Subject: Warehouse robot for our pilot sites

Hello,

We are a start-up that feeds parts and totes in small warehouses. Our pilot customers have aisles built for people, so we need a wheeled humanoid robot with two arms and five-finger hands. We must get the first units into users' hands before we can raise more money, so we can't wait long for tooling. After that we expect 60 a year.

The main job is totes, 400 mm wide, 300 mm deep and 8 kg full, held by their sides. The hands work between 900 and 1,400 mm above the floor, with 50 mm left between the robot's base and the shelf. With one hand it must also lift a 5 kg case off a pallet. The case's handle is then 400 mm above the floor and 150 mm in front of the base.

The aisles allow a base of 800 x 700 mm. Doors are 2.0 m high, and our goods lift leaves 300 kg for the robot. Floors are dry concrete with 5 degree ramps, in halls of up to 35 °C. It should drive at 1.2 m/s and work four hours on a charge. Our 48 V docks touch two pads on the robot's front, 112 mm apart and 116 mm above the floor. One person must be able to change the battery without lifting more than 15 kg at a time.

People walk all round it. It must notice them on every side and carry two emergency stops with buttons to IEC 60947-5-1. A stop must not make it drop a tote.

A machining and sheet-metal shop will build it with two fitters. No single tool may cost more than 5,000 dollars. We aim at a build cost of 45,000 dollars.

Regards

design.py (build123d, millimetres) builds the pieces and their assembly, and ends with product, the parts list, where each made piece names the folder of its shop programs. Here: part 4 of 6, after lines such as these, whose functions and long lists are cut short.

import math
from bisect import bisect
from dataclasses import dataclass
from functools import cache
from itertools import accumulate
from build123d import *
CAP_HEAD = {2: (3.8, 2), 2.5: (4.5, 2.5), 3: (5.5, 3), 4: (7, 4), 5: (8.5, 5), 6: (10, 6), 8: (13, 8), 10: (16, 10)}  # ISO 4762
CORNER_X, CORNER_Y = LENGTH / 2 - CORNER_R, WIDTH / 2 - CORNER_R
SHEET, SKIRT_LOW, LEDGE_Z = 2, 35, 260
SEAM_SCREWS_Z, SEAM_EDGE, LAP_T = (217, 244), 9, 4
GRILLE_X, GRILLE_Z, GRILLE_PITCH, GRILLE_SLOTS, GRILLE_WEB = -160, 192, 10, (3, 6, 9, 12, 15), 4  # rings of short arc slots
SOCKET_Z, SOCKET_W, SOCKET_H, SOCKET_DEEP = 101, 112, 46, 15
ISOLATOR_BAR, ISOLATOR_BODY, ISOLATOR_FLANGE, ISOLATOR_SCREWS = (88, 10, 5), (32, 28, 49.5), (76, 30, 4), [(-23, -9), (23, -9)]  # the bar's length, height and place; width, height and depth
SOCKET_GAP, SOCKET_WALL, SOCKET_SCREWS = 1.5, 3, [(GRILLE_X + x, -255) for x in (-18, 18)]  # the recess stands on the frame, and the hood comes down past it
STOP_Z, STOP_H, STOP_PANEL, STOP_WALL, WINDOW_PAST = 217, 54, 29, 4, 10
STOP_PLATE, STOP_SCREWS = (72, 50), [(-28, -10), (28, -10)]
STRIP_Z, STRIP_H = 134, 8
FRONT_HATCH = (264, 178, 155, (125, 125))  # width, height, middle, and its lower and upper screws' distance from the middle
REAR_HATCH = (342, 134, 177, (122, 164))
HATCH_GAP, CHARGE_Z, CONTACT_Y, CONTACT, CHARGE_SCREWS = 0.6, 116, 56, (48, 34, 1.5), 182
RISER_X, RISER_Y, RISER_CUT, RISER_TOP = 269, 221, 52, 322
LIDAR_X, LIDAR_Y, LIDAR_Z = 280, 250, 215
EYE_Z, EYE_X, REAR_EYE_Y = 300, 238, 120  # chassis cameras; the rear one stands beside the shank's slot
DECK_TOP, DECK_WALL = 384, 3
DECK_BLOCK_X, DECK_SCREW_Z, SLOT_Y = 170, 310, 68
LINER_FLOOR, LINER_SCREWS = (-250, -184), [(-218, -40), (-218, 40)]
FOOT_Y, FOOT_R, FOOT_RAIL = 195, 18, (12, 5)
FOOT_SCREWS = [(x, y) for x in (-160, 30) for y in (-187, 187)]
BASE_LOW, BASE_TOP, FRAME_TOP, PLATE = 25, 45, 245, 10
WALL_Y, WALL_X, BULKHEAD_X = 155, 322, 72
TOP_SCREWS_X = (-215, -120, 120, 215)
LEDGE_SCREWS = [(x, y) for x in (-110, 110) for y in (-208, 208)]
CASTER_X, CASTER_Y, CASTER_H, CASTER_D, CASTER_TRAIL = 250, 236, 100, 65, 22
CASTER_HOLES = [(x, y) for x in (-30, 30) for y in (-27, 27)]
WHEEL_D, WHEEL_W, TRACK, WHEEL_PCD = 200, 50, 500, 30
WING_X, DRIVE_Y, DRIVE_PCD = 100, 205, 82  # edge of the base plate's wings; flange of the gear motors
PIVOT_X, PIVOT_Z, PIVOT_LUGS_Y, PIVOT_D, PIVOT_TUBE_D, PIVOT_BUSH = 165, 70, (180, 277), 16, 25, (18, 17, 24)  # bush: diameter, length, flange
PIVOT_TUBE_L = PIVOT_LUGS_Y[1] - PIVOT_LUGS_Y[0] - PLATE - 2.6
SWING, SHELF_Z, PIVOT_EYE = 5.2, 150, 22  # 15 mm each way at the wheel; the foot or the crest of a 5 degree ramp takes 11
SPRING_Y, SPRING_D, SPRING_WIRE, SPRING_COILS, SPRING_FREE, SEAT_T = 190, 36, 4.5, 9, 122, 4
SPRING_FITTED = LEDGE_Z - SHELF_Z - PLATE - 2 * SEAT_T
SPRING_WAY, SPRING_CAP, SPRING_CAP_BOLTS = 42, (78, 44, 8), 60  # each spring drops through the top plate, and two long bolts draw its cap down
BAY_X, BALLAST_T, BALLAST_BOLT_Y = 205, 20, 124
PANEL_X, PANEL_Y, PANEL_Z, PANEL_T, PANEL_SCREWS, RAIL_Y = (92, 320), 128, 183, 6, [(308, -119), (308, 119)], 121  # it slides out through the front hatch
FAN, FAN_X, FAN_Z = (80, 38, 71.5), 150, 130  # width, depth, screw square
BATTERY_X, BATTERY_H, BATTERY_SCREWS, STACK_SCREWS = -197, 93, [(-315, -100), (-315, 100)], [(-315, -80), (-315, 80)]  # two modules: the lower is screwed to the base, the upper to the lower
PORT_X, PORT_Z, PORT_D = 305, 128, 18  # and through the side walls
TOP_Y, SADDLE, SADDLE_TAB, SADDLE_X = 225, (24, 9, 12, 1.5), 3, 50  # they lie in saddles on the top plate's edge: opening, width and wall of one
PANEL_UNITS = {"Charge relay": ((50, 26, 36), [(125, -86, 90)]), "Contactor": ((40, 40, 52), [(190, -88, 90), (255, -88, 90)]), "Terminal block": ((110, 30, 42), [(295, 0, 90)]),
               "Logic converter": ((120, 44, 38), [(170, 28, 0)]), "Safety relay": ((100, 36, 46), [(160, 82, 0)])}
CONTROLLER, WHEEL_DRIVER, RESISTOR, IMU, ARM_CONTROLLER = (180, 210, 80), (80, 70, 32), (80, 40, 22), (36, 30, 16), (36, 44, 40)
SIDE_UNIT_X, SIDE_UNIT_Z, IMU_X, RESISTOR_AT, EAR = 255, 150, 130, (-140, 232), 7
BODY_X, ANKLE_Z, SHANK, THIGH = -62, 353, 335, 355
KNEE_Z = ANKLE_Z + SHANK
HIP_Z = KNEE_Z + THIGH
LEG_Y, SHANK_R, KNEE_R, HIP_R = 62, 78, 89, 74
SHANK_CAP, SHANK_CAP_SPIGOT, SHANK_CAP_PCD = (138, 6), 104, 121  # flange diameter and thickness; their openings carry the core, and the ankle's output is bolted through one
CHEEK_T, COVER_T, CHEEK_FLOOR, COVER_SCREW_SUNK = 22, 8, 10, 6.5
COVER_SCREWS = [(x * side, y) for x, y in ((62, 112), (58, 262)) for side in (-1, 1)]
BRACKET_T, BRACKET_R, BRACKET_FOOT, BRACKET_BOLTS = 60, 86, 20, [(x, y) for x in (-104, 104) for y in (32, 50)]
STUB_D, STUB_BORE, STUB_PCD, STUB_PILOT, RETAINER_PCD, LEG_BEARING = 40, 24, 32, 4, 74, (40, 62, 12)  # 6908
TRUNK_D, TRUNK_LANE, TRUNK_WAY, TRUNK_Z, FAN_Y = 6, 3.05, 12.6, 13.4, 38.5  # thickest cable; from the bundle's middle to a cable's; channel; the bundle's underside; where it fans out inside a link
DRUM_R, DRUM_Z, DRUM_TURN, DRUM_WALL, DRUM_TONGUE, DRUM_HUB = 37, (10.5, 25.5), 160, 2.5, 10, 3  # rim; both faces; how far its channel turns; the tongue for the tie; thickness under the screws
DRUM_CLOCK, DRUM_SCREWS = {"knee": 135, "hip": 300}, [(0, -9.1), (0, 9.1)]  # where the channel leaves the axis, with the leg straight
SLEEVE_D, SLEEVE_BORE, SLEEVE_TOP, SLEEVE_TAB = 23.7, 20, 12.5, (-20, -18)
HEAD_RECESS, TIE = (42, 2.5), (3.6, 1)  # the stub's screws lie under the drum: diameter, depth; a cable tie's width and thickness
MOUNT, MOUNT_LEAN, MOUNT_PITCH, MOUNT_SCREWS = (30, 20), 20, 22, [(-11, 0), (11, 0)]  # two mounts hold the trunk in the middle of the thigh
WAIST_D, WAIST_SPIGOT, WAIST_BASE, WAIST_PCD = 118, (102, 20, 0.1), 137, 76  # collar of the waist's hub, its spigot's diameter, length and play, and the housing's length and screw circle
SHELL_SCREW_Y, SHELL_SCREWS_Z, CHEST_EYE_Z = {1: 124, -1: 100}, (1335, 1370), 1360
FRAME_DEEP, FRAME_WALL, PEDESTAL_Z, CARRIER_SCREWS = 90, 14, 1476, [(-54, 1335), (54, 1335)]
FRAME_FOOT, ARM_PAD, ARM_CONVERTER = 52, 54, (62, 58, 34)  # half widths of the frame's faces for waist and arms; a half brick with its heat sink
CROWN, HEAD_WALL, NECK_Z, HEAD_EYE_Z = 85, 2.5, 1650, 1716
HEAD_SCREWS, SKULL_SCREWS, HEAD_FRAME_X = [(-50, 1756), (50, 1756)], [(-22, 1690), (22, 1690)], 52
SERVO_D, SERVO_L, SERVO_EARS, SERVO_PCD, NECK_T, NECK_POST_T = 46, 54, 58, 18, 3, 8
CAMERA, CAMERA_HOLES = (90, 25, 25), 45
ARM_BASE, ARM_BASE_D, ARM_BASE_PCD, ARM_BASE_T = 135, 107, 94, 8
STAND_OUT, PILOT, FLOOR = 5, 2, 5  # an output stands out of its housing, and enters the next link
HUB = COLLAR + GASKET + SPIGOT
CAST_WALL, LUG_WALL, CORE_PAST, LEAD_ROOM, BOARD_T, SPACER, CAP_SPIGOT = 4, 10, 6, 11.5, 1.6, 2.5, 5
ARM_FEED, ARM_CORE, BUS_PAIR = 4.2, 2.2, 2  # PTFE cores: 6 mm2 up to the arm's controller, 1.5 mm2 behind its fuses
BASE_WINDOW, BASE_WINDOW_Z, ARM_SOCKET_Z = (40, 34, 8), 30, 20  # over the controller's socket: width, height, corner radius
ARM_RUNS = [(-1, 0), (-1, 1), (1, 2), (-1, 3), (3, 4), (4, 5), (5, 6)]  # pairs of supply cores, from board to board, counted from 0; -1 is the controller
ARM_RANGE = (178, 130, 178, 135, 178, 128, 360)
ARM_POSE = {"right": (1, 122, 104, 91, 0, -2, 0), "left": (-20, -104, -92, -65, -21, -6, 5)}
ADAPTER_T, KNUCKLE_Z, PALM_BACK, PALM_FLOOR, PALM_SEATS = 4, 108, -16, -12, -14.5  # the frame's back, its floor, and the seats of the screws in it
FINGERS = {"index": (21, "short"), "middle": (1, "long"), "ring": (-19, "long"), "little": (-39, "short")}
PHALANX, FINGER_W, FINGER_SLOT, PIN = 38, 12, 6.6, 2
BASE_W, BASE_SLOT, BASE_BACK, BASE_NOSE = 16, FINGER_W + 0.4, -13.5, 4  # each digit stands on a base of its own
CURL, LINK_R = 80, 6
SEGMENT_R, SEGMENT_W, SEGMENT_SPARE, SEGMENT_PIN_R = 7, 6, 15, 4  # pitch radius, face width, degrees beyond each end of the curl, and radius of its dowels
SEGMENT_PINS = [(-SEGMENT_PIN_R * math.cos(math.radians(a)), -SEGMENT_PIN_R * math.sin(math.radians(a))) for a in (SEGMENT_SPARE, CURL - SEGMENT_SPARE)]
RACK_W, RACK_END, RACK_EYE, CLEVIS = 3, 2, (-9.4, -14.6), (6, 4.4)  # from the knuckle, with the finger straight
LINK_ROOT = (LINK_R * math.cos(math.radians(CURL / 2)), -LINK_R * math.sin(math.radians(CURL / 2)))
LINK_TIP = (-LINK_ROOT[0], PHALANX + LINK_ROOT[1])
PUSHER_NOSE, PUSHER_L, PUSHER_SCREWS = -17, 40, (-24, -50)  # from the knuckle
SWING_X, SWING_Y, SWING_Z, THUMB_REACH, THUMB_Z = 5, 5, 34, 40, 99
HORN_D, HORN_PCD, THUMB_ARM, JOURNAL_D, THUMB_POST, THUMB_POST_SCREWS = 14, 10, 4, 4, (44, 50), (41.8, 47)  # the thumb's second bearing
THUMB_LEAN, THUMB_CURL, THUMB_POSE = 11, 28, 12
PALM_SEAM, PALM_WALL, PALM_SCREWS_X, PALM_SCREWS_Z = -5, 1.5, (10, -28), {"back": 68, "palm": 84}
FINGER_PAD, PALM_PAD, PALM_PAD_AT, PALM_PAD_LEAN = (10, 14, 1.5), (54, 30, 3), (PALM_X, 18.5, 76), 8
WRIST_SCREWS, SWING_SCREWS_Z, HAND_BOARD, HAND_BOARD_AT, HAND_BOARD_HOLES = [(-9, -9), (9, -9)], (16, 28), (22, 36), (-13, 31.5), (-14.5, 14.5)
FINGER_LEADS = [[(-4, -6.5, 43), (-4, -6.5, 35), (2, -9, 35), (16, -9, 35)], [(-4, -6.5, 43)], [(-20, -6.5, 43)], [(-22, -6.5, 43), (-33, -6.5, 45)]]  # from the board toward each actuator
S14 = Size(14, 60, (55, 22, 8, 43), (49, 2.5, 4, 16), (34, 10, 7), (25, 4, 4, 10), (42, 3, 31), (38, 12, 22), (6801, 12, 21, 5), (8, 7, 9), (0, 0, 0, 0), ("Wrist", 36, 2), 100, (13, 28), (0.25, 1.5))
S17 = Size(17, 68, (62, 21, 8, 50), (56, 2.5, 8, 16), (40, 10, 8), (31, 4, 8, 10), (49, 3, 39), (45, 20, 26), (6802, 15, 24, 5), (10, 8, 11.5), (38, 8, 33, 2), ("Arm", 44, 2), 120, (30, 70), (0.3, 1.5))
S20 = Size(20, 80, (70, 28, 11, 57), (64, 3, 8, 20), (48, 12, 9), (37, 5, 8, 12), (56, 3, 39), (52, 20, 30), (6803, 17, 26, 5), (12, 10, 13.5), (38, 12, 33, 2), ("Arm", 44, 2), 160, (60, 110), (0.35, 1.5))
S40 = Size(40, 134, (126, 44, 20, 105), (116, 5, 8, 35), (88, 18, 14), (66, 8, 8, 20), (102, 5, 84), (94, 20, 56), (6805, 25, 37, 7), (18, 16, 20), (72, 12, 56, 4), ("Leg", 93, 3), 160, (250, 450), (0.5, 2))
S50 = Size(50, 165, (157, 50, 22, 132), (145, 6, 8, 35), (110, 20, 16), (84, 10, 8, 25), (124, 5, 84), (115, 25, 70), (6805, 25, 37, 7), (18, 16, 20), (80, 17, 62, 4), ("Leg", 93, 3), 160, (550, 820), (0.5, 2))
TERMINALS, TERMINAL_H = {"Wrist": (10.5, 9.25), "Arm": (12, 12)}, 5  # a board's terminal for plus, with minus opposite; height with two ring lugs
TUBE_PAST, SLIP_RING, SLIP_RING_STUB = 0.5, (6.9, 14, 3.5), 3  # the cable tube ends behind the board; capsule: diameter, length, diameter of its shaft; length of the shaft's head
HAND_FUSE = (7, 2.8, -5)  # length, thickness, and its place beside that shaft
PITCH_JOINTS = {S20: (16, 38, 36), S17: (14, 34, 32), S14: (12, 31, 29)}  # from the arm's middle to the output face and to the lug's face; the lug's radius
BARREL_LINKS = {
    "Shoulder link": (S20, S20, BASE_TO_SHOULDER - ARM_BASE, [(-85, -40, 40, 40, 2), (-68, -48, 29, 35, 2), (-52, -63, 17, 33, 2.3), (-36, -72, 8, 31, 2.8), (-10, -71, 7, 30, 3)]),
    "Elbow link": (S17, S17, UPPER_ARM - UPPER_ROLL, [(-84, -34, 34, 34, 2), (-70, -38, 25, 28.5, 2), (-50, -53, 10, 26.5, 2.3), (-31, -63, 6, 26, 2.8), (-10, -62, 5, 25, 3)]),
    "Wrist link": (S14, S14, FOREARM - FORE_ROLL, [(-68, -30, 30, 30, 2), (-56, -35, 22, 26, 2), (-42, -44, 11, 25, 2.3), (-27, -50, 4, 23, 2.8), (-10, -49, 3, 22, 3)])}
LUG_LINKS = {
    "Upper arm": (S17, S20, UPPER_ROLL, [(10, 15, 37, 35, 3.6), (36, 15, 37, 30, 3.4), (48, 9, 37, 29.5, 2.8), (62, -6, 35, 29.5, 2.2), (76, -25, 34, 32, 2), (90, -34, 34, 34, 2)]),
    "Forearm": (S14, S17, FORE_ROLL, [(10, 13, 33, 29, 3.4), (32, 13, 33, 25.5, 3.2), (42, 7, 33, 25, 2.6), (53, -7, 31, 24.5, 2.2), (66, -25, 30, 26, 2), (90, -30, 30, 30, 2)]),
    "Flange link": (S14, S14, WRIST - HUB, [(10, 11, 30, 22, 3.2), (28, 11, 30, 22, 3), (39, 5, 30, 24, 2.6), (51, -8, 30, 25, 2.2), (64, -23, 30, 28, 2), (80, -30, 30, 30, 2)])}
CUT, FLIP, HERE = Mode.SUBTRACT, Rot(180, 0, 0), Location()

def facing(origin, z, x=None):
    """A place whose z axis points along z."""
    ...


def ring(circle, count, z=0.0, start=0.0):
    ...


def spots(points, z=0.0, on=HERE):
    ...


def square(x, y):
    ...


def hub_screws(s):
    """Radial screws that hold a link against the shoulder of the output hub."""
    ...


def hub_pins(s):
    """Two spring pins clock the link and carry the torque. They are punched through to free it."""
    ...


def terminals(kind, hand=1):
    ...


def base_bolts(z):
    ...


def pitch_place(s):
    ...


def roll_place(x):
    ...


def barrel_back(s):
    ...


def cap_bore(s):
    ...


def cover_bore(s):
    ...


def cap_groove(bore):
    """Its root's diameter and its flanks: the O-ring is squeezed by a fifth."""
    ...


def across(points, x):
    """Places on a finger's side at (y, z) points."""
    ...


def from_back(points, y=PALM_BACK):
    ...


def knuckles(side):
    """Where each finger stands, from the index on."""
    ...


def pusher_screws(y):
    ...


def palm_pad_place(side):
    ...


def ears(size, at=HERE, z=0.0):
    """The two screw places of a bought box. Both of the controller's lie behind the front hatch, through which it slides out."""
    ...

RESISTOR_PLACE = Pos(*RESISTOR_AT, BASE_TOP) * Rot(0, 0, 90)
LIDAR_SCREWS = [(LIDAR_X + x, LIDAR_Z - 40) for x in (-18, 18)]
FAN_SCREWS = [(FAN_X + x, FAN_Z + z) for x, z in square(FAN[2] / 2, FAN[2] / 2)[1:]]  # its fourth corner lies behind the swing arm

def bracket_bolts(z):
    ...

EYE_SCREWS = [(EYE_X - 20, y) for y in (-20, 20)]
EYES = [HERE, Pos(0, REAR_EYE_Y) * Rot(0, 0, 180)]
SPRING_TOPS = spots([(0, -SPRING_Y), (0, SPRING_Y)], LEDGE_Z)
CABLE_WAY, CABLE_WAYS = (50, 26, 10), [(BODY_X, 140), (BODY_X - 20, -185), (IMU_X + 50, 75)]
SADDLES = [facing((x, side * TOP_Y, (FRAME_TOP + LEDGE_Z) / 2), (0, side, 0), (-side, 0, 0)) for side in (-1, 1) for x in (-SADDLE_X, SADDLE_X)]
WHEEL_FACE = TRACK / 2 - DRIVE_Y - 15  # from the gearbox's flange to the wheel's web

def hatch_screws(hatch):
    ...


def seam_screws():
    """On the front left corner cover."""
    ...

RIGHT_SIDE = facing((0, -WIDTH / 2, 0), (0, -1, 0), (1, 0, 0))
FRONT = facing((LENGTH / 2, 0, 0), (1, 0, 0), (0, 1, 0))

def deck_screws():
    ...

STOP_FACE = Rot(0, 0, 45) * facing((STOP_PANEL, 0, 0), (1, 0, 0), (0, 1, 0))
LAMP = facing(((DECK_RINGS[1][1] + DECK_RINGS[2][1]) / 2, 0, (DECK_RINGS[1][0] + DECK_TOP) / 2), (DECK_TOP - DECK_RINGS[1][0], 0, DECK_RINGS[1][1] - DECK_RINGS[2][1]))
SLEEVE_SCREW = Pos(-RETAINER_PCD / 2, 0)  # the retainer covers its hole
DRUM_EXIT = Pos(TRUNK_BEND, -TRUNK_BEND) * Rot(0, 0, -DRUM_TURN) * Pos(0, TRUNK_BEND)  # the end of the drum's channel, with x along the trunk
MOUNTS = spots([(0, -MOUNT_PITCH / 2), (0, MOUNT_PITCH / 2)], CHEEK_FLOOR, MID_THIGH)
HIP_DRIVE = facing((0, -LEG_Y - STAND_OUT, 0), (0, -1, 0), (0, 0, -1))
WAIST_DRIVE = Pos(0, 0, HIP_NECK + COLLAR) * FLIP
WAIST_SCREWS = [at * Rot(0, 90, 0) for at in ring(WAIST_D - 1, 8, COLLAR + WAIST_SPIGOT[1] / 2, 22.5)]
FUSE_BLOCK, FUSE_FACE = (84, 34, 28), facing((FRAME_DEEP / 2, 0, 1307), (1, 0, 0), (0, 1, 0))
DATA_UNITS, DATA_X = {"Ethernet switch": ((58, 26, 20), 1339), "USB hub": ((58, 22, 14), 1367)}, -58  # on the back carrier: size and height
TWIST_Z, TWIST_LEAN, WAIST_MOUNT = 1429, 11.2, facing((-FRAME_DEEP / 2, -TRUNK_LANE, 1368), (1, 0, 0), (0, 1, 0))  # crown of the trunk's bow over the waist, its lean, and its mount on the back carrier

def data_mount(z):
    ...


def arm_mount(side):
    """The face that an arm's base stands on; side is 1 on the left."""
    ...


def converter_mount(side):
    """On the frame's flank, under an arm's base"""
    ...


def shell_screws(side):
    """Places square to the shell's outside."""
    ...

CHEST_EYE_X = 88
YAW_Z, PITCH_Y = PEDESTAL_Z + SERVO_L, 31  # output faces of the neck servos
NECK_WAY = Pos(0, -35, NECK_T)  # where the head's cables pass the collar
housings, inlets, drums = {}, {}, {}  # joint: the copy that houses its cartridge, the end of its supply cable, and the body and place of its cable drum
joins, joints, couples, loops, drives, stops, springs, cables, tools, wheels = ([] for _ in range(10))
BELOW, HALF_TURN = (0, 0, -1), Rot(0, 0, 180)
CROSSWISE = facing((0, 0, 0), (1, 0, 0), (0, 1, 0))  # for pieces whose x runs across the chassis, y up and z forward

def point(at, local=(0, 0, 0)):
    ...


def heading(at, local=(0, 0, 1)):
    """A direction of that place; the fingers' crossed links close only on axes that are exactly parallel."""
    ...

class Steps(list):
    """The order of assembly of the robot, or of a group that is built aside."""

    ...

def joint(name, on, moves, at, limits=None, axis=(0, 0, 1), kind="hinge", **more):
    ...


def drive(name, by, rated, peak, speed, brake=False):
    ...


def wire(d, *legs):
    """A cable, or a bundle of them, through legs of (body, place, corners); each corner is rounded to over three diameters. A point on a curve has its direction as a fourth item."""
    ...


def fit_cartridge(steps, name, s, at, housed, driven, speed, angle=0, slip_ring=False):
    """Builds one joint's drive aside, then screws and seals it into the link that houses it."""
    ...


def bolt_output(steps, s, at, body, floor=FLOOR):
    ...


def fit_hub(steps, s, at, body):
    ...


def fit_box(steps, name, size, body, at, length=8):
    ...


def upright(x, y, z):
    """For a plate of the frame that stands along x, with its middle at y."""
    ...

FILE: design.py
def build_wheel(steps, name, side, base):
    c, arm, wheel, hinge, own = "chassis", f"{name} swing arm", f"{name} wheel", f"{name} suspension", Steps()
    pivot, at = (facing((x, side * y, z), (0, side, 0), (1, 0, 0)) for x, y, z in ((PIVOT_X, sum(PIVOT_LUGS_Y) / 2, PIVOT_Z), (0, DRIVE_Y, WHEEL_D / 2)))
    plate = own.put("Swing arm", arm, upright(0, side * (DRIVE_Y + PLATE / 2), 0))
    tube = own.put("Pivot tube", arm, pivot, travel=80, weld=plate)
    own.put("Spring shelf", arm, Pos(0, side * SPRING_Y, SHELF_Z) * Rot(0, 0, 90 - 90 * side), weld=plate)
    own.put("Pivot bush", arm, [pivot * end * Pos(0, 0, PIVOT_TUBE_L / 2) for end in (HERE, FLIP)], travel=20, press=tube)
    unit = [own.put("Wheel motor", arm, at, BELOW, 36), own.put("Wheel flange", wheel, at, None)]
    own.screws(6, 20, arm, [at * p for p in ring(DRIVE_PCD, 4, PLATE, 45)])
    wheels.append([wheel, own.put("Drive wheel", wheel, at * Pos(0, 0, WHEEL_FACE))])
    own.screws(6, 20, wheel, [at * p for p in ring(WHEEL_PCD, 4, WHEEL_FACE + 10)])
    steps.group(arm, own, (0, 0, 1), 270)
    steps.put("Pivot pin", c, pivot, travel=115)
    steps.screws(5, 12, c, [Pos(PIVOT_X, side * PIVOT_LUGS_Y[1], PIVOT_Z + PIVOT_D / 2 + 12)])
    joint(hinge, c, arm, pivot, (-SWING, SWING), (0, 0, side))
    stops.extend({"joint": hinge, "at": way * SWING, "between": [plate, other]} for way, other in ((-1, base), (1, "Top plate-1")))
    joint(wheel, arm, wheel, at * Pos(0, 0, 12), axis=(0, 0, side))
    drive(wheel, unit, 24, 60, 860, True)


def fit_spring(steps, name, top):
    """After the top plate. The bolts take hold by 7 mm while the spring is still free, and let it out fully before they leave their threads."""
    c, arm, low = "chassis", f"{name} swing arm", top * Pos(0, 0, -SPRING_FITTED - 2 * SEAT_T)
    steps.put("Spring seat", arm, low, travel=120)
    springs.append({"copy": steps.put("Wheel spring", arm, low * Pos(0, 0, SEAT_T), travel=110), "from": [arm, point(low, (0, 0, SEAT_T))], "to": [c, point(top, (0, 0, -SEAT_T))]})
    steps.put("Spring seat", c, top * FLIP, BELOW)
    steps.put("Spring cap", c, top)
    steps.put("Hexagon bolt M6x45", c, [top * at for at in ring(SPRING_CAP_BOLTS, 2, SPRING_CAP[2])])


def build_chassis(steps):
    c, ends, ports = "chassis", (HERE, HALF_TURN), []
    base = steps.put("Base plate", c, HERE)
    for end in ends:  # MIG fillet welds
        bulkhead = steps.put("Bulkhead", c, end * Pos(BULKHEAD_X, 0) * CROSSWISE, (0, 1, 0), weld=base)
        for side in (-1, 1):
            wall = steps.put("Side wall", c, end * upright(0, side * (WALL_Y + PLATE / 2), 0), (0, 1, 0), 210, weld=[base, bulkhead])
            steps.put("Caster shelf", c, end * Pos(CASTER_X, side * CASTER_Y, CASTER_H) * ends[side < 0], (0, 1, 0), weld=wall)
            if side > 0:
                ports.append((wall, end * facing((PORT_X, WALL_Y + PLATE, PORT_Z), (0, 1, 0))))
            if end is HERE:
                steps.put("Panel rail", c, Pos(0, 0, PANEL_Z - 1.5 * PANEL_T) * (FLIP if side < 0 else HERE), (0, -1, 0), weld=wall)
                steps.put("Pivot lug", c, [upright(PIVOT_X, side * y, PIVOT_Z) for y in PIVOT_LUGS_Y], (0, 1, 0), weld=base)
    for wall, at in ports:
        steps.put("Wall grommet", c, at, travel=20, press=wall)
    for k, at in enumerate(spots(square(CASTER_X, CASTER_Y)), 1):
        axle = at * facing((-CASTER_TRAIL, 0, CASTER_D / 2), (0, 1, 0))
        steps.put("Caster plate", c, at, (0, at.position.Y, 0), 100)
        steps.put("Caster fork", f"caster {k}", at, None)
        wheels.append([f"caster wheel {k}", steps.put("Caster wheel", f"caster wheel {k}", axle, None)])
        steps.screws(8, 12, c, [p * FLIP for p in spots(CASTER_HOLES, CASTER_H - 4, at)])
        joint(f"caster {k}", c, f"caster {k}", at * Pos(0, 0, CASTER_H - 10))
        joint(f"caster wheel {k}", f"caster {k}", f"caster wheel {k}", axle)

    for side, name in ((-1, "right"), (1, "left")):
        build_wheel(steps, name, side, base)

    for k in range(2):
        steps.put("Ballast plate", c, Pos(BAY_X, 0, BASE_TOP + k * BALLAST_T), (1, 0, 0), 240)
    bay = Pos(BAY_X, 0, BASE_TOP + 2 * BALLAST_T)
    steps.screws(10, 55, c, spots([(0, -BALLAST_BOLT_Y), (0, BALLAST_BOLT_Y)], on=bay))
    fit_box(steps, "Edge controller", CONTROLLER, c, bay)
    steps.put("Power panel", c, Pos(0, 0, PANEL_Z), (1, 0, 0), 240)
    steps.screws(4, 12, c, spots(PANEL_SCREWS, PANEL_Z))
    for name, (size, where) in PANEL_UNITS.items():
        for x, y, turn in where:
            fit_box(steps, name, size, c, Pos(x, y, PANEL_Z) * Rot(0, 0, turn))
    for end in ends:
        fit_box(steps, "Wheel driver", WHEEL_DRIVER, c, end * facing((SIDE_UNIT_X, -WALL_Y - PLATE, SIDE_UNIT_Z), (0, -1, 0), (1, 0, 0)))
    fit_box(steps, "Braking resistor", RESISTOR, c, RESISTOR_PLACE)
    port = facing((FAN_X, WALL_Y + PLATE, FAN_Z), (0, 1, 0), (1, 0, 0))  # air: left grille > fan > over the computer > right wall's port > out under the skirt; 20 l/s warm by 11 K
    steps.put("Fan", c, port, (0, -1, 0), 160)
    steps.screws(4, 45, c, [facing((x, WALL_Y + PLATE + FAN[1], z), (0, 1, 0)) for x, z in FAN_SCREWS])
    for k, screws in enumerate((BATTERY_SCREWS, STACK_SCREWS)):
        steps.put("Battery", c, Pos(BATTERY_X, 0, BASE_TOP + k * BATTERY_H), (-1, 0, 0), 250)
        steps.screws(6, 16, c, spots(screws, BASE_TOP + k * BATTERY_H + 4))
    for k, end in enumerate(ends, 1):
        scanner, at = Steps(), end * Pos(LIDAR_X, LIDAR_Y, LIDAR_Z)
        scanner.put("Lidar bracket", c, end * CROSSWISE)
        scanner.put("Lidar", c, at)
        scanner.screws(4, 8, c, [at * p * FLIP for p in ring(36, 2, -3)])
        steps.group(f"lidar {k}", scanner, heading(end, (0, 1, 0)))
        steps.screws(5, 12, c, [end * facing((x, WALL_Y + PLATE + 3, z), (0, 1, 0)) for x, z in LIDAR_SCREWS])
    steps.put("Edge grommet", c, spots(CABLE_WAYS, FRAME_TOP), glue=steps.put("Top plate", c, HERE, travel=100))
    steps.screws(6, 25, c, spots([(x, side * (WALL_Y + PLATE / 2)) for x in TOP_SCREWS_X for side in (-1, 1)], LEDGE_Z))
    steps.put("Wire saddle", c, SADDLES, travel=20)
    steps.screws(4, 10, c, [at * Pos(0, 0, SADDLE_TAB) for at in SADDLES], "Button", locked=True)
    for name, top in zip(("right", "left"), SPRING_TOPS):
        fit_spring(steps, name, top)
    fit_box(steps, "Inertial unit", IMU, c, Pos(IMU_X, 0, LEDGE_Z))


def fit_camera(steps, body, at, wall, length):
    steps.put("Depth camera", body, at * CROSSWISE)
    steps.screws(3, length, body, [at * CROSSWISE * p * FLIP for p in ring(CAMERA_HOLES, 2, -wall)])


def fit_light(steps, corner, panel):
    at = corner * Pos(0, 0, STRIP_Z - STRIP_H / 2)
    strip = steps.put("Front light strip" if at.position.X > 0 else "Rear light strip", "chassis", at, (-1, -1, 0), glue=panel)
    steps.put("LED tape", "chassis", at, (-1, -1, 0), glue=strip)


def fit_panel_part(steps, name, at, wall):
    steps.put(name, "chassis", at)
    steps.put("Panel nut", "chassis", at * Pos(0, 0, -wall) * FLIP, travel=45)


def build_isolator(steps):
    c, tub, stand = "chassis", RIGHT_SIDE * Pos(GRILLE_X, SOCKET_Z, -SHEET - SOCKET_GAP), Steps()
    floor = tub * Pos(0, 0, -SOCKET_DEEP)
    stand.put("Clinch nut M3", c, [at * FLIP for at in spots(ISOLATOR_SCREWS, -2 * SOCKET_WALL, floor)], travel=10, press=stand.put("Isolator bracket", c, CROSSWISE))
    steps.group("isolator bracket", stand, (0, 0, 1), 60)
    steps.screws(5, 12, c, spots(SOCKET_SCREWS, BASE_TOP + SOCKET_WALL))
    steps.put("Socket recess", c, tub)
    steps.put("Isolator", c, floor, travel=70)
    steps.screws(3, 16, c, spots(ISOLATOR_SCREWS, ISOLATOR_FLANGE[2], floor))


def build_hood(steps):
    c, hood, ends, panels = "chassis", Steps(), (HERE, HALF_TURN), []
    ledge = hood.put("Ledge", c, HERE)
    rims = [hood.put("Rim", c, end, BELOW, 30, weld=ledge) for end in ends]  # TIG, ground flush
    skirts = [hood.put(name, c, end, BELOW, weld=rim) for name, end, rim in zip(("Front skirt", "Rear skirt"), ends, rims)]
    for end, riser, pair in zip(ends, ("Riser", "Rear riser"), (skirts, skirts[::-1])):
        hood.put(riser, c, end, weld=ledge)
        panels.append(hood.put("Corner panel", c, end, BELOW, 180, weld=skirts))
        for at, skirt in zip(seam_screws(), pair):
            hood.put("Lap strip", c, end * at * Pos(0, 0, -SHEET - LAP_T), BELOW, 20, weld=skirt)
    for end, skirt, hatch in zip(ends, skirts, (FRONT_HATCH, REAR_HATCH)):
        hood.put("Hatch tab", c, [end * FRONT * Pos(y, z, -SHEET - LAP_T) * (Rot(0, 0, -90) if hatch is REAR_HATCH and z < hatch[2] else ends[y < 0]) for y, z in hatch_screws(hatch)], BELOW, 20, weld=skirt)
    for end, skirt, panel in zip(ends, skirts, panels):
        corner = end * Pos(CORNER_X, -CORNER_Y) * Rot(0, 0, -90)
        face = corner * Pos(0, 0, STOP_Z) * STOP_FACE
        fit_light(hood, corner, skirt)
        fit_light(hood, end * Pos(CORNER_X, CORNER_Y), panel)
        hood.put("Stop recess", c, corner * Pos(0, 0, STOP_Z), (-1, -1, 0), glue=skirt)
        hood.put("Stop plate", c, face)
        hood.screws(2.9, 13, c, spots(STOP_SCREWS, SHEET, face), "Tapping")
        fit_panel_part(hood, "Stop button", face * Pos(0, 0, SHEET), SHEET)
    hood.put("Speaker", c, RIGHT_SIDE * Pos(GRILLE_X, GRILLE_Z, -SHEET), BELOW, glue=skirts[0])
    steps.group("hood", hood, (0, 0, 1), 300)
    steps.screws(5, 12, c, spots(LEDGE_SCREWS, LEDGE_Z + SHEET))
    for k, end in enumerate(EYES, 1):
        eye = Steps()
        eye.put("Camera bracket", c, end * Rot(90, 0, 0))
        fit_camera(eye, c, end * Pos(EYE_X, 0, EYE_Z), 2, 6)
        steps.group(f"chassis camera {k}", eye, (0, 0, 1))
        steps.screws(4, 8, c, spots(EYE_SCREWS, LEDGE_Z + 2, end))
    for end in ends:
        steps.put("Corner cover", c, end, (1, 1, 0))
        steps.screws(3, 6, c, [end * at for at in seam_screws()], "Button")
    dock, flush, door = FRONT * Pos(0, CHARGE_Z), FRONT * Pos(0, 0, -SHEET), Steps()
    door.put("Clinch nut M3", c, [dock * p * FLIP for p in ring(CHARGE_SCREWS, 2, -SHEET)], travel=10, press=door.put("Front hatch", c, flush))
    steps.group("front hatch", door, (1, 0, 0))
    steps.put("Rear hatch", c, HALF_TURN * flush)
    for hatch, end in zip((FRONT_HATCH, REAR_HATCH), ends):
        steps.screws(4, 6, c, spots(hatch_screws(hatch), on=end * FRONT), "Button")
    holder = steps.put("Charging plate", c, dock)
    steps.put("Charging contact", c, spots([(-CONTACT_Y, 0), (CONTACT_Y, 0)], 2, dock), glue=holder)
    steps.put("Docking sensor", c, dock * Pos(0, 0, 2), glue=holder)
    steps.screws(3, 8, c, [dock * p for p in ring(CHARGE_SCREWS, 2, 2)], "Sunk")
    steps.put("Safety edge", c, HERE, BELOW, 20, glue=skirts)

def build_leg(steps):
    cheek_y = LEG_Y + STAND_OUT - PILOT
    flat = lambda y, z, side: facing((BODY_X, side * y, z), (0, side, 0), (-side, 0, 0))
    ankle, knee, hip = flat(LEG_Y - PILOT, ANKLE_Z, -1) * Rot(0, 180, 0), flat(LEG_Y + STAND_OUT, KNEE_Z, -1) * Rot(0, 0, -90), Pos(BODY_X, 0, HIP_Z)

    def fit_stub(group, name, housed, carried, z, housing):
        """Both rings of the bearing are held both ways, so that it ties the left cheek to the link."""
        inner = group.bearing(6908, housed, carried, flat(LEG_Y - LEG_BEARING[2], z, 1), press=housing)
        group.put("Bearing retainer", housed, flat(LEG_Y, z, 1))
        group.screws(3, 8, housed, [flat(LEG_Y, z, 1) * p for p in ring(RETAINER_PCD, 3, SHEET, 90)], "Sunk")
        stub = group.put("Stub axle", carried, flat(cheek_y, z, 1), BELOW, 140, press=inner)
        if name in DRUM_CLOCK:
            drums[name] = housed, (at := flat(cheek_y, z, 1) * Rot(0, 0, DRUM_CLOCK[name]))
            group.put("Drum sleeve", housed, at, BELOW, 140)
            group.screws(4, 10, housed, [at * SLEEVE_SCREW * Pos(0, 0, SLEEVE_TAB[0]) * FLIP], "Button", locked=True)
        else:
            group.put("Stub grommet", carried, flat(cheek_y, z, 1), glue=stub)
        group.put("Stub spacer", carried, flat(cheek_y, z, 1))

    def stub_screws(z, sunk=0):
        return [flat(cheek_y, z, 1) * p for p in ring(STUB_PCD, 4, CHEEK_FLOOR - sunk, 45)]

    def close_shank(name, carried, z):
        cap = Steps()
        fit_stub(cap, name, "shank", carried, z, cap.put("Shank cap", "shank", flat(LEG_Y, z, 1)))
        leg.group(f"{name} cap", cap, (0, 1, 0))
        leg.screws(6, 16, "shank", [flat(LEG_Y, z, 1) * p for p in ring(SHANK_CAP_PCD, 4, 0, 45)], "Sunk")

    leg, right = Steps(), Steps()
    column = leg.put("Shank", "shank", flat(0, ANKLE_Z, -1))
    close_shank("knee", "thigh", KNEE_Z)
    housings.update(knee=column, ankle=right.put("Ankle drive bracket", "chassis", ankle * Pos(0, 0, -STAND_OUT)))
    fit_cartridge(right, "ankle", S50, ankle * Rot(0, 0, 90), "chassis", "shank", 30)
    leg.group("ankle drive", right, (0, -1, 0))
    bolt_output(leg, S50, ankle, "shank", CHEEK_FLOOR)
    close_shank("ankle", "chassis", ANKLE_Z)
    leg.put("Ankle bearing bracket", "chassis", flat(cheek_y, ANKLE_Z, 1) * Rot(0, 180, 0), BELOW)
    leg.screws(4, 12, "chassis", stub_screws(ANKLE_Z))
    steps.group("shank", leg, (0, 0, 1))
    steps.screws(10, 35, "chassis", bracket_bolts(LEDGE_Z + BRACKET_FOOT))

    fit_cartridge(steps, "knee", S40, knee, "shank", "thigh", 45)
    steps.put("Right thigh cheek", "thigh", flat(cheek_y, KNEE_Z, -1))
    bolt_output(steps, S40, knee, "thigh", CHEEK_FLOOR)
    block_ = Steps()
    housings["hip"] = block_.put("Hip block", "hip block", hip)
    fit_stub(block_, "hip", "hip block", "thigh", HIP_Z, housings["hip"])
    fit_cartridge(block_, "hip", S40, hip * HIP_DRIVE * HALF_TURN, "hip block", "thigh", 30)
    steps.group("hip block", block_, (0, 1, 0))
    bolt_output(steps, S40, hip * HIP_DRIVE, "thigh", CHEEK_FLOOR)
    steps.put("Left thigh cheek", "thigh", cheek := flat(cheek_y, KNEE_Z, 1))
    steps.screws(4, 10, "thigh", stub_screws(KNEE_Z, HEAD_RECESS[1]) + stub_screws(HIP_Z, HEAD_RECESS[1]), "Button", locked=True)
    for link, at in drums.values():
        drum = steps.put("Cable drum", link, at)
        steps.screws(2.5, 8, link, spots(DRUM_SCREWS, SLEEVE_TOP + DRUM_HUB, at), sunk=12)
        steps.put("Cable tie", link, at * DRUM_EXIT * Pos(DRUM_TONGUE / 2, 0) * Rot(0, 0, 90), tie=drum)
        steps[-1] = {"put": steps[-1]["put"], "in_place": "tied"}
    steps.put("Cable mount", "thigh", [cheek * mount for mount in MOUNTS])
    steps.screws(3, 8, "thigh", [screw for mount in MOUNTS for screw in spots(MOUNT_SCREWS, TRUNK_Z - CHEEK_FLOOR, cheek * mount)], "Button", locked=True)
    for side, name in ((-1, "right thigh cover"), (1, "left thigh cover")):
        lid, at = Steps(), flat(cheek_y + CHEEK_T, KNEE_Z, side)
        lid.put("Insert M3", "thigh", [p * FLIP for p in spots(COVER_SCREWS, on=at)], travel=10, press=lid.put("Thigh cover", "thigh", at))  # knurled and set hot
        steps.group(name, lid, (0, side, 0))
        steps.screws(3, 20, "thigh", [p * FLIP for p in spots(COVER_SCREWS, COVER_SCREW_SUNK - CHEEK_T, at)], sunk=8)
    joint("ankle", "chassis", "shank", Pos(BODY_X, 0, ANKLE_Z), (0, 66), (0, -1, 0))  # further back, the knee would make the robot longer than 800
    joint("knee", "shank", "thigh", Pos(BODY_X, 0, KNEE_Z), (0, 140), (0, 1, 0), after={"ankle": 66})  # it folds fully only in a crouch: over an upright shank the thigh meets the deck at 130
    joint("hip", "thigh", "hip block", hip, (-15, 90), (0, -1, 0))  # each range is the axis's own; the controller keeps the links apart, and the body over the wheels

    steps.put("Slot liner", "chassis", CROSSWISE, (0, 1, 0), 140)
    steps.screws(4, 8, "chassis", spots(LINER_SCREWS, LEDGE_Z + SHEET), "Button")
    deck, foot = Steps(), Steps()
    shell = deck.put("Deck", "chassis", HERE)
    deck.put("Deck block", "chassis", [end * Pos(x, SHEET / 2 - RISER_Y) for end in (HERE, HALF_TURN) for x in (-DECK_BLOCK_X, DECK_BLOCK_X)], BELOW, glue=shell)
    fit_panel_part(deck, "Deck lamp", LAMP, DECK_WALL)
    cover = foot.put("Foot cover", "chassis", Rot(90, 0, 0))
    for side in (-1, 1):  # TIG, ground flush
        for name, y in (("Foot cheek", SLOT_Y + SHEET / 2), ("Foot end", FOOT_Y - SHEET / 2)):
            plate = foot.put(name, "chassis", Pos(0, side * y + SHEET / 2) * Rot(90, 0, 0), (0, -1, 0), 80, weld=cover)
        foot.put("Foot rail", "chassis", Pos(0, side * FOOT_SCREWS[1][1], DECK_TOP), BELOW, weld=plate)
    deck.group("foot", foot, (0, 0, 1))
    deck.screws(4, 8, "chassis", [at * FLIP for at in spots(FOOT_SCREWS, DECK_TOP - DECK_WALL)], "Button")
    steps.group("deck", deck, None, path=[[0, 0, 135], [500, 0, 0]])
    steps.screws(3.5, 13, "chassis", [end * at for end in (HERE, HALF_TURN) for at in deck_screws()], "Tapping")


TRUNK, WAIST = Pos(BODY_X, 0), Pos(BODY_X, 0, HIP_Z) * WAIST_DRIVE


def build_waist(steps):
    waist, base = Steps(), WAIST * Pos(0, 0, -WAIST_BASE)
    frame = waist.put("Torso frame", "torso", TRUNK)
    for face, circle in ((base, WAIST_PCD), (TRUNK * arm_mount(1), ARM_BASE_PCD), (TRUNK * arm_mount(-1), ARM_BASE_PCD)):
        waist.put("Dowel 4x12", "torso", [face * p for p in ring(circle, 2, -7, 90)], press=frame)
    housings["waist"] = waist.put("Waist housing", "torso", base)
    waist.screws(6, 20, "torso", [base * p for p in ring(WAIST_PCD, 6, ARM_BASE_T)])
    fit_cartridge(waist, "waist", S40, WAIST, "torso", "hip block", 60)
    waist.put("Waist hub", "hip block", WAIST)
    bolt_output(waist, S40, WAIST, "hip block", CHEEK_FLOOR)
    steps.group("waist", waist, (0, 0, 1))
    steps.screws(6, 16, "hip block", [WAIST * p for p in WAIST_SCREWS], "Sunk")
    fit_box(steps, "Torso fuse block", FUSE_BLOCK, "torso", TRUNK * FUSE_FACE)
    for side in (-1, 1):
        fit_box(steps, "Arm converter", ARM_CONVERTER, "torso", TRUNK * converter_mount(side))
    joint("waist", "hip block", "torso", WAIST, (-90, 90), BELOW)


def stroke(curl):
    """The rod's travel that turns a phalanx so far."""
    return SEGMENT_R * math.radians(curl)


def tip_curl(curl):
    """How far the crossed link then turns the tip on the phalanx."""
    _, y, z = (Pos(0, 0, -PHALANX) * Rot(curl, 0, 0) * Pos(0, *LINK_ROOT)).position
    span, link = math.hypot(y, z), math.dist(LINK_ROOT, LINK_TIP)
    return math.degrees(math.acos((span ** 2 + LINK_R ** 2 - link ** 2) / (2 * span * LINK_R)) - math.atan2(y, -z)) + CURL / 2 - 90


def build_digit(steps, name, carrier, at, base, tip, most=CURL, curl=0, **when):
    """An actuator pushes a rack, which turns the phalanx by its toothed segment; a crossed link curls the tip with it."""
    rod, first, second, link = (f"{name} {part}" for part in ("rod", "phalanx", "tip", "link"))
    pin = lambda place, length: place * across([(0, 0)], -length / 2)[0]
    lower = at * Rot(-curl, 0, 0)
    upper = lower * Pos(0, 0, PHALANX) * Rot(-tip_curl(curl), 0, 0)
    root, pushed, ear = at * Pos(0, *LINK_ROOT), at * Pos(0, 0, stroke(curl)), upper * Pos(0, LINK_TIP[0], LINK_TIP[1] - PHALANX)
    own, end, pusher, sideways = Steps(), Steps(), Steps(), heading(at, (1, 0, 0))
    phalanx = own.put("Phalanx", first, lower)
    fingertip = end.put(f"{tip.capitalize()} fingertip", second, upper)
    end.put("Finger link", link, facing(root.position, sideways, ear.position - root.position) * Pos(0, 0, -0.75), (-1, 0, 0), 20)
    end.put("Dowel 2x6", second, pin(ear, 6), travel=10, glue=fingertip)
    own.group(second, end, heading(lower, (0, 1, 0)), 30)
    own.put("Dowel 2x12", first, pin(upper, FINGER_W), travel=16, glue=phalanx)
    segment = own.put("Finger segment", first, lower, (0, -1, 0), 15)
    own.put("Dowel 2x12", first, [lower * p for p in across(SEGMENT_PINS, -FINGER_W / 2)], travel=16, glue=[phalanx, segment])
    own.put("Finger pad", first, lower * facing((0, 7, 21), (0, 1, 0), (1, 0, 0)), glue=phalanx)
    unit = [pusher.put("Finger actuator", carrier, at), pusher.put("Finger rod", rod, pushed, None)]
    rack = pusher.put("Finger rack", rod, pushed, travel=10)
    pusher.put("Dowel 2x6", rod, pin(pushed * Pos(0, *RACK_EYE), CLEVIS[0]), travel=10, glue=[unit[1], rack])
    steps.group(rod, pusher, heading(at, (0, 1, 0)), 25)
    steps.group(name, own, heading(at, (0, 1, 0)), 25)
    steps.put("Dowel 2x16", carrier, [at * p for p in across([(0, 0), LINK_ROOT], -BASE_W / 2)], travel=22, glue=base)
    joint(name, carrier, rod, at * Pos(0, -5, PUSHER_NOSE), [round(stroke(angle) - stroke(curl), 1) for angle in (0, most)], kind="slide", **when)
    joint(first, carrier, first, at, axis=(-1, 0, 0))
    joint(second, first, second, upper, axis=(-1, 0, 0))
    joint(link, carrier, link, root, axis=(-1, 0, 0))
    couples.append({"follows": first, "drive": name, "ratio": 1 / stroke(1), "between": [segment, rack], "unit": True})
    loops.append({"between": [link, second], "at": point(ear), "axis": sideways})
    drive(name, unit, 70, 100, 10)


def fit_hand_shell(steps, arm, side, at, half, y, way):
    shell = steps.put(f"{arm.capitalize()} hand {half}", f"{arm} hand", at, (0, way, 0))
    steps.screws(2, 5, f"{arm} hand", [at * facing((x * side, y, PALM_SCREWS_Z[half]), (0, way, 0)) for x in PALM_SCREWS_X], sunk=PALM_PAD_AT[1] - PALM_FLOOR)
    return shell


def build_hand(arm, side, at):
    """The hand without its palm, and its adapter."""
    steps, hand, thumb = Steps(), f"{arm} hand", f"{arm} thumb base"
    frame = steps.put(f"{arm.capitalize()} palm frame", hand, at)
    swing = at * Pos(SWING_X * side, SWING_Y, SWING_Z)
    unit = [steps.put("Thumb servo", hand, swing, (0, 1, 0)), steps.put("Thumb horn", thumb, swing * Rot(0, 0, 90), None)]
    steps.screws(2, 6, hand, [at * p for p in from_back([(SWING_X * side, z) for z in SWING_SCREWS_Z], PALM_SEATS)])
    board = at * facing((HAND_BOARD_AT[0] * side, PALM_FLOOR + 3, HAND_BOARD_AT[1]), (0, 1, 0), (-1, 0, 0))
    steps.put("Hand board", hand, board)
    steps.screws(2, 6, hand, spots([(0, y) for y in HAND_BOARD_HOLES], BOARD_T, board))
    knuckle, own = at * Pos((SWING_X + THUMB_REACH) * side, SWING_Y, THUMB_Z) * Rot(0, 0, 90 * side) * Rot(THUMB_LEAN, 0, 0), Steps()
    base = own.put("Thumb base", thumb, knuckle)
    own.put("Thumb cover", thumb, knuckle, (0, -1, 0), 30)
    build_digit(own, f"{arm} thumb", thumb, knuckle, base, "short", THUMB_CURL, THUMB_POSE, after={f"{arm} thumb swing": 90})
    own.screws(2, 6, thumb, [knuckle * p for p in pusher_screws(PALM_SEATS)])
    steps.group(thumb, own, heading(at, (0, 1, 0)))
    steps.put("Thumb spindle", thumb, swing * Pos(0, 0, THUMB_ARM), (0, 1, 0))
    steps.screws(2, 10, thumb, [swing * p for p in ring(HORN_PCD, 2, THUMB_ARM + 3, 90)])
    post = steps.put("Thumb post", hand, at * Pos(SWING_X * side, 0))
    steps[-1] = {"put": [post], "path": [[15 * v for v in heading(at)], [40 * v for v in heading(at, (0, 1, 0))]]}
    steps.screws(2, 6, hand, [at * p for p in from_back([(SWING_X * side, z) for z in THUMB_POST_SCREWS], PALM_SEATS)])
    joint(f"{arm} thumb swing", hand, thumb, swing, (0, 90), (0, 0, side))
    drive(f"{arm} thumb swing", unit, 0.5, 0.9, 90)
    for (finger, (_, tip)), root, lead in zip(FINGERS.items(), knuckles(side), FINGER_LEADS):  # each is pinned together on the bench
        digit = Steps()
        build_digit(digit, f"{arm} {finger}", hand, at * root, digit.put("Finger base", hand, at * root), tip)
        steps.group(f"{arm} {finger} finger", digit, heading(at, (0, 1, 0)), 30)
        steps.screws(2, 6, hand, [at * root * p for p in pusher_screws(PALM_SEATS)])
        wire(1.2, (hand, at, [(x * side, y, z) for x, y, z in lead]), (hand, at * root, [(0, -6.5, PUSHER_NOSE - PUSHER_L)]))
    adapter = steps.put("Hand adapter", hand, at, BELOW)
    steps.put("Hand grommet", hand, at * Pos(0, 0, 0.5) * FLIP, travel=20, press=adapter)
    steps.screws(3, 8, hand, [p * FLIP for p in spots(WRIST_SCREWS, 0.5, at)])
    fit_hand_shell(steps, arm, side, at, "back", PALM_BACK - 1.5, -1)
    wire(1.2, (hand, at, [(-7 * side, -6.5, 44), (-7 * side, -6.5, 27), (-side, -6.5, 27)]))
    wire(1.2, (hand, at, [(-6 * side, -6.5, 44), (-2 * side, -3.2, 40), (12 * side, -3.2, 40)]), (thumb, at, [(17 * side, 5, 39), (21 * side, 5, 39.5)]), (thumb, knuckle, [(0, 2, -58), (0, 0, -54)]))
    tools.append({"on": frame, "at": point(at * palm_pad_place(side), (0, 0, PALM_PAD[2])), "payload_kg": 5})
    return steps, adapter


def close_hand(steps, arm, side, at):
    """The palm goes on last, once the slip ring's lead is plugged into the hand's board."""
    shell = fit_hand_shell(steps, arm, side, at, "palm", PALM_FLOOR + 1.5, 1)
    steps.put("Palm pad", f"{arm} hand", at * palm_pad_place(side), glue=shell)


def fit_cap(steps, name, cap, o_ring, bore, body, at, link):
    lid = Steps()
    lid.put(o_ring, body, at * Pos(0, 0, sum(cap_groove(bore)[1:]) / 2), BELOW, 10, press=[lid.put(cap, body, at), link])
    steps.group(name, lid, heading(at), 20)


def board_ends(s, at, link, plug):
    """Where the cores and the bus pair end on a joint's board, in their order across the link. plug: 1 or -1, one of its two bus sockets."""
    low, high = sorted(terminals(s.board[0]), key=lambda spot: (link.inverse() * at * Pos(*spot)).position.Z)
    return [(x, y, s.board_z - TERMINAL_H) for x, y in (low, (plug * (s.magnet_r + 1.5), 0), high)]


def through_joint(s, housed, at, driven, link, way, shift):
    """The legs of a lead through a joint's tube and along a way in the link's middle plane, shifted to its own lane."""
    x, y, _ = (at.inverse() * link * shift * Pos(*way[0])).position
    return [(housed, at, [(x, y, s.board_z - TERMINAL_H - 3), (x, y, s.board_z + 14)]), (driven, link * shift, [(u, v, 0) for u, v in way])]


def arm_leads(mount, passages):
    """Three fused circuits leave the controller's keyed plug: to axis 1; to axes 2 and 3; to axes 4 to 7. The bus pair goes from board to board.
    passages: for each joint its size, both bodies, place, next link and the way in it. Lugs and plugs pass a tube one after the other."""
    for d, row, first, last in [(BUS_PAIR, 0, k - 1, k) for k in range(7)] + [(ARM_CORE, row, *run) for row in (-1, 1) for run in ARM_RUNS]:
        lift, legs = BUS_PAIR * (last - first > 2), []  # the third circuit lies on the others
        for k in range(max(first, 0), last):
            legs += through_joint(*passages[k], Pos(lift, lift * (-1) ** k, row * (ARM_CORE + BUS_PAIR - lift) / 2))
        s, housed, at, *_ = passages[last]
        legs.append((housed, at, [board_ends(s, at, passages[last - 1][4] if last else mount, 1)[row + 1]]))
        if first < 0:  # a loop of slack hangs between the controller and the window
            x, y, z = ARM_CONTROLLER[0] / 2, row * (12 - 3 * last), ARM_CONTROLLER[2] + 2
            legs.insert(0, ("torso", mount, [(x, y, ARM_SOCKET_Z), (x + 14, y, ARM_SOCKET_Z), (x + 14, y, z), (x, y, z)]))
        else:
            s, housed, at, _, link, _ = passages[first]
            legs.insert(0, (housed, at, [board_ends(s, at, link, -1)[row + 1]]))
        wire(d, *legs)


def hand_leads(housed, at, link, driven, flange, side):
    """From the last board to the slip ring's shaft, plus through the fuse; and from its case, which turns with the hand, to the hand's board."""
    end, (plus, minus), (length, _, y) = S14.board_z - TUBE_PAST, terminals("Wrist"), HAND_FUSE
    stub, z, over = (0, 0, end - SLIP_RING_STUB), S14.board_z - TERMINAL_H, S14.board_z - TERMINAL_H - 4
    wire(1, (housed, at, [(*plus, z), (length, y, z), (length / 2, y, z)]))
    wire(1, (housed, at, [(-length / 2, y, z), (-length, y, z), (-length, 1, over), (0, 0, over), stub]))
    for x, y in (minus, board_ends(S14, at, link, -1)[1][:2]):
        wire(1, (housed, at, [(x, y, z), (x / 2, y / 2, over), (0, 0, over), stub]))
    wire(3, (driven, at, [(0, 0, end + SLIP_RING[1])]), (driven, flange, [(0, 0, 7), (3 - 7 * side, -1, 11), (6 + HAND_BOARD_AT[0] * side, -6, 20)]))


def build_arm(steps, arm, side):
    """A roll joint gets its leads on the bench. They are fed through the link's neck, drawn out at the open lug as the cartridge goes in, passed through the pitch joint's tube
    and connected in the open barrel. Only then do cap and cover go on; for service they come off first."""
    links = ["torso"] + [f"{arm} {name}" for name in ("shoulder", "upper arm", "elbow", "forearm", "wrist", "flange link", "hand")]
    pieces = [name for pair in zip(BARREL_LINKS, LUG_LINKS) for name in pair]
    mount, passages, lids = TRUNK * arm_mount(side), [], []
    fit_box(steps, "Arm controller", ARM_CONTROLLER, "torso", mount)
    housing = steps.put("Joint base", "torso", mount)
    steps.screws(6, 20, "torso", [mount * p for p in base_bolts(ARM_BASE_T)])
    at = mount * Pos(0, 0, ARM_BASE)
    for k, s in enumerate((S20, S20, S17, S17, S14, S14, S14)):
        name, housed, driven, angle = f"{arm} arm {k + 1}", links[k], links[k + 1], ARM_POSE[arm][k]
        housings[name], output = housing, at * Rot(0, 0, angle)
        fit_cartridge(steps, name, s, at, housed, driven, 180 if k < 2 else 225, angle, slip_ring=k == 6)
        joint(name, housed, driven, at * Pos(0, 0, -PITCH_JOINTS[s][0] * (k % 2)), (-ARM_RANGE[k] - angle, ARM_RANGE[k] - angle))
        if k % 2:
            _, _, length, rows = LUG_LINKS[pieces[k]]
            link, (out, face, _) = output * pitch_place(s).inverse(), PITCH_JOINTS[s]
            housing = steps.put(pieces[k], driven, link, (0, 1, 0), 100)
            bolt_output(steps, s, output, driven)
            steps.put(f"Grommet {s.name}", driven, output * Pos(0, 0, FLOOR), travel=30, press=housing)
            lids = [(name + " cover", f"Barrel cover {s.name}", f"Cover O-ring {s.name}", cover_bore(s), housed, at * barrel_back(s), housings[name]),
                    (name + " cap", f"Joint cap {s.name}", f"Cap O-ring {s.name}", cap_bore(s), driven, output * Pos(0, 0, face - out), housing)]
            over = out + FLOOR + CAP_HEAD[s.output_bolts[1]][1] + 1.5
            passages.append((s, housed, at, driven, link, [(0, over), (rows[1][0] + 2, over), (rows[3][0], 12)]))
            at = link * roll_place(length)
            continue
        for lid in lids:
            fit_cap(steps, *lid)
        hub = fit_hub(steps, s, output, driven)
        if k < 6:
            _, barrel, length, _ = BARREL_LINKS[pieces[k]]
            link = output * roll_place(-length).inverse()
            housing = steps.put(pieces[k], driven, link, (1, 0, 0))
            board, wall = PITCH_JOINTS[barrel][0] + barrel.board_z, -barrel.room_d / 2
            passages.append((s, housed, at, driven, link, [(28 - length, 0), (wall - 9, board + 1), (wall + 6, board - TERMINAL_H - 1.5)]))
            at = link * pitch_place(barrel)
        else:
            flange = output * Pos(0, 0, HUB) * Rot(0, 0, 90)
            hand, housing = build_hand(arm, side, flange)
            steps.group(driven, hand, heading(at), 30)
        for pin in hub_pins(s):
            steps.put("Spring pin 3.5x10", driven, output * pin, travel=20, press=[hub, housing])
        steps.screws(3, 10, driven, [output * p for p in hub_screws(s)], "Sunk", 10)
    close_hand(steps, arm, side, flange)
    arm_leads(mount, passages + [(s, housed, at)])
    hand_leads(housed, at, link, driven, flange, side)


def build_head(steps):
    yaw, pitch = TRUNK * Pos(0, 0, YAW_Z), TRUNK * facing((0, PITCH_Y, NECK_Z), (0, 1, 0), (0, 0, 1))

    def fit_servo(name, at, on, moves, limit):
        drive(name, [steps.put("Neck servo", on, at), steps.put("Neck output", moves, at, None)], 3, 7, 90)
        steps.screws(4, 8, on, [at * p for p in ring(SERVO_EARS, 2, 3 - SERVO_L)])
        joint(name, on, moves, at, (-limit, limit))

    fit_servo("neck yaw", yaw, "torso", "neck", 90)
    collar = steps.put("Neck collar", "neck", yaw)
    steps.put("Neck grommet", "neck", yaw * NECK_WAY, travel=20, press=collar)
    steps.put("Neck cover", "neck", TRUNK, glue=collar)
    steps.put("Neck bracket", "neck", TRUNK * CROSSWISE, (0, 1, 0))
    steps.screws(3, 16, "neck", [yaw * p for p in ring(SERVO_PCD, 4, NECK_T + NECK_POST_T, 45)])
    fit_servo("neck pitch", pitch, "neck", "head", 30)
    steps.put("Head frame", "head", TRUNK, (0, 1, 0), 100)
    steps.screws(3, 8, "head", [pitch * p for p in ring(SERVO_PCD, 4, NECK_T, 45)])
    fit_camera(steps, "head", TRUNK * Pos(HEAD_FRAME_X, 0, HEAD_EYE_Z), NECK_T, 8)
    for side, title in ((-1, "Back"), (1, "Chest")):
        carrier = Steps()
        carrier.put(f"{title} carrier", "torso", TRUNK)
        if side > 0:
            fit_camera(carrier, "torso", TRUNK * Pos(CHEST_EYE_X, 0, CHEST_EYE_Z), 4, 8)
        else:
            for name, (size, z) in DATA_UNITS.items():
                carrier.put(name, "torso", TRUNK * data_mount(z), travel=30)
                carrier.screws(3.5, 13, "torso", ears(size, TRUNK * data_mount(z), 2), "Tapping")
            carrier.put("Cable mount", "torso", TRUNK * WAIST_MOUNT, travel=30)
            carrier.screws(2.9, 13, "torso", spots(MOUNT_SCREWS, TRUNK_Z - CHEEK_FLOOR, TRUNK * WAIST_MOUNT), "Tapping")
        steps.group(f"{title.lower()} carrier", carrier, (side, 0, 0))
        steps.screws(4, 12, "torso", [TRUNK * facing((side * (FRAME_DEEP / 2 + 5), y, z), (side, 0, 0)) for y, z in CARRIER_SCREWS])
        skin = Steps()
        shell = skin.put(f"{title} shell", "torso", TRUNK)
        if side < 0:
            for end in (HERE, Rot(0, 0, 180)):
                skin.put("Seam strip", "torso", TRUNK * end, (0, -1, 0), 30, glue=shell)
        else:
            skin.put("Chest panel", "torso", TRUNK, (1, 0, 0), glue=skin.put("Panel tape", "torso", TRUNK, (1, 0, 0), glue=shell))
        steps.group(f"{title.lower()} shell", skin, (side, 0, 0), 620 if side > 0 else 120)
        steps.screws(2.9, 13, "torso", [TRUNK * at * Pos(0, 0, 0.12) for at in shell_screws(side)], "Tapping")
    steps.put("Head back", "head", TRUNK, (-1, 0, 0), 110)
    steps.screws(2.9, 13, "head", [TRUNK * at for at in across(SKULL_SCREWS, NECK_T - HEAD_FRAME_X)], "Tapping")
    face = Steps()
    face.put("Visor", "head", TRUNK, (-1, 0, 0), 20, glue=face.put("Head front", "head", TRUNK))
    steps.group("face", face, (1, 0, 0), 110)
    steps.screws(2.9, 13, "head", [TRUNK * facing((-4, y, z), (-1, 0, 0)) for y, z in HEAD_SCREWS], "Tapping")
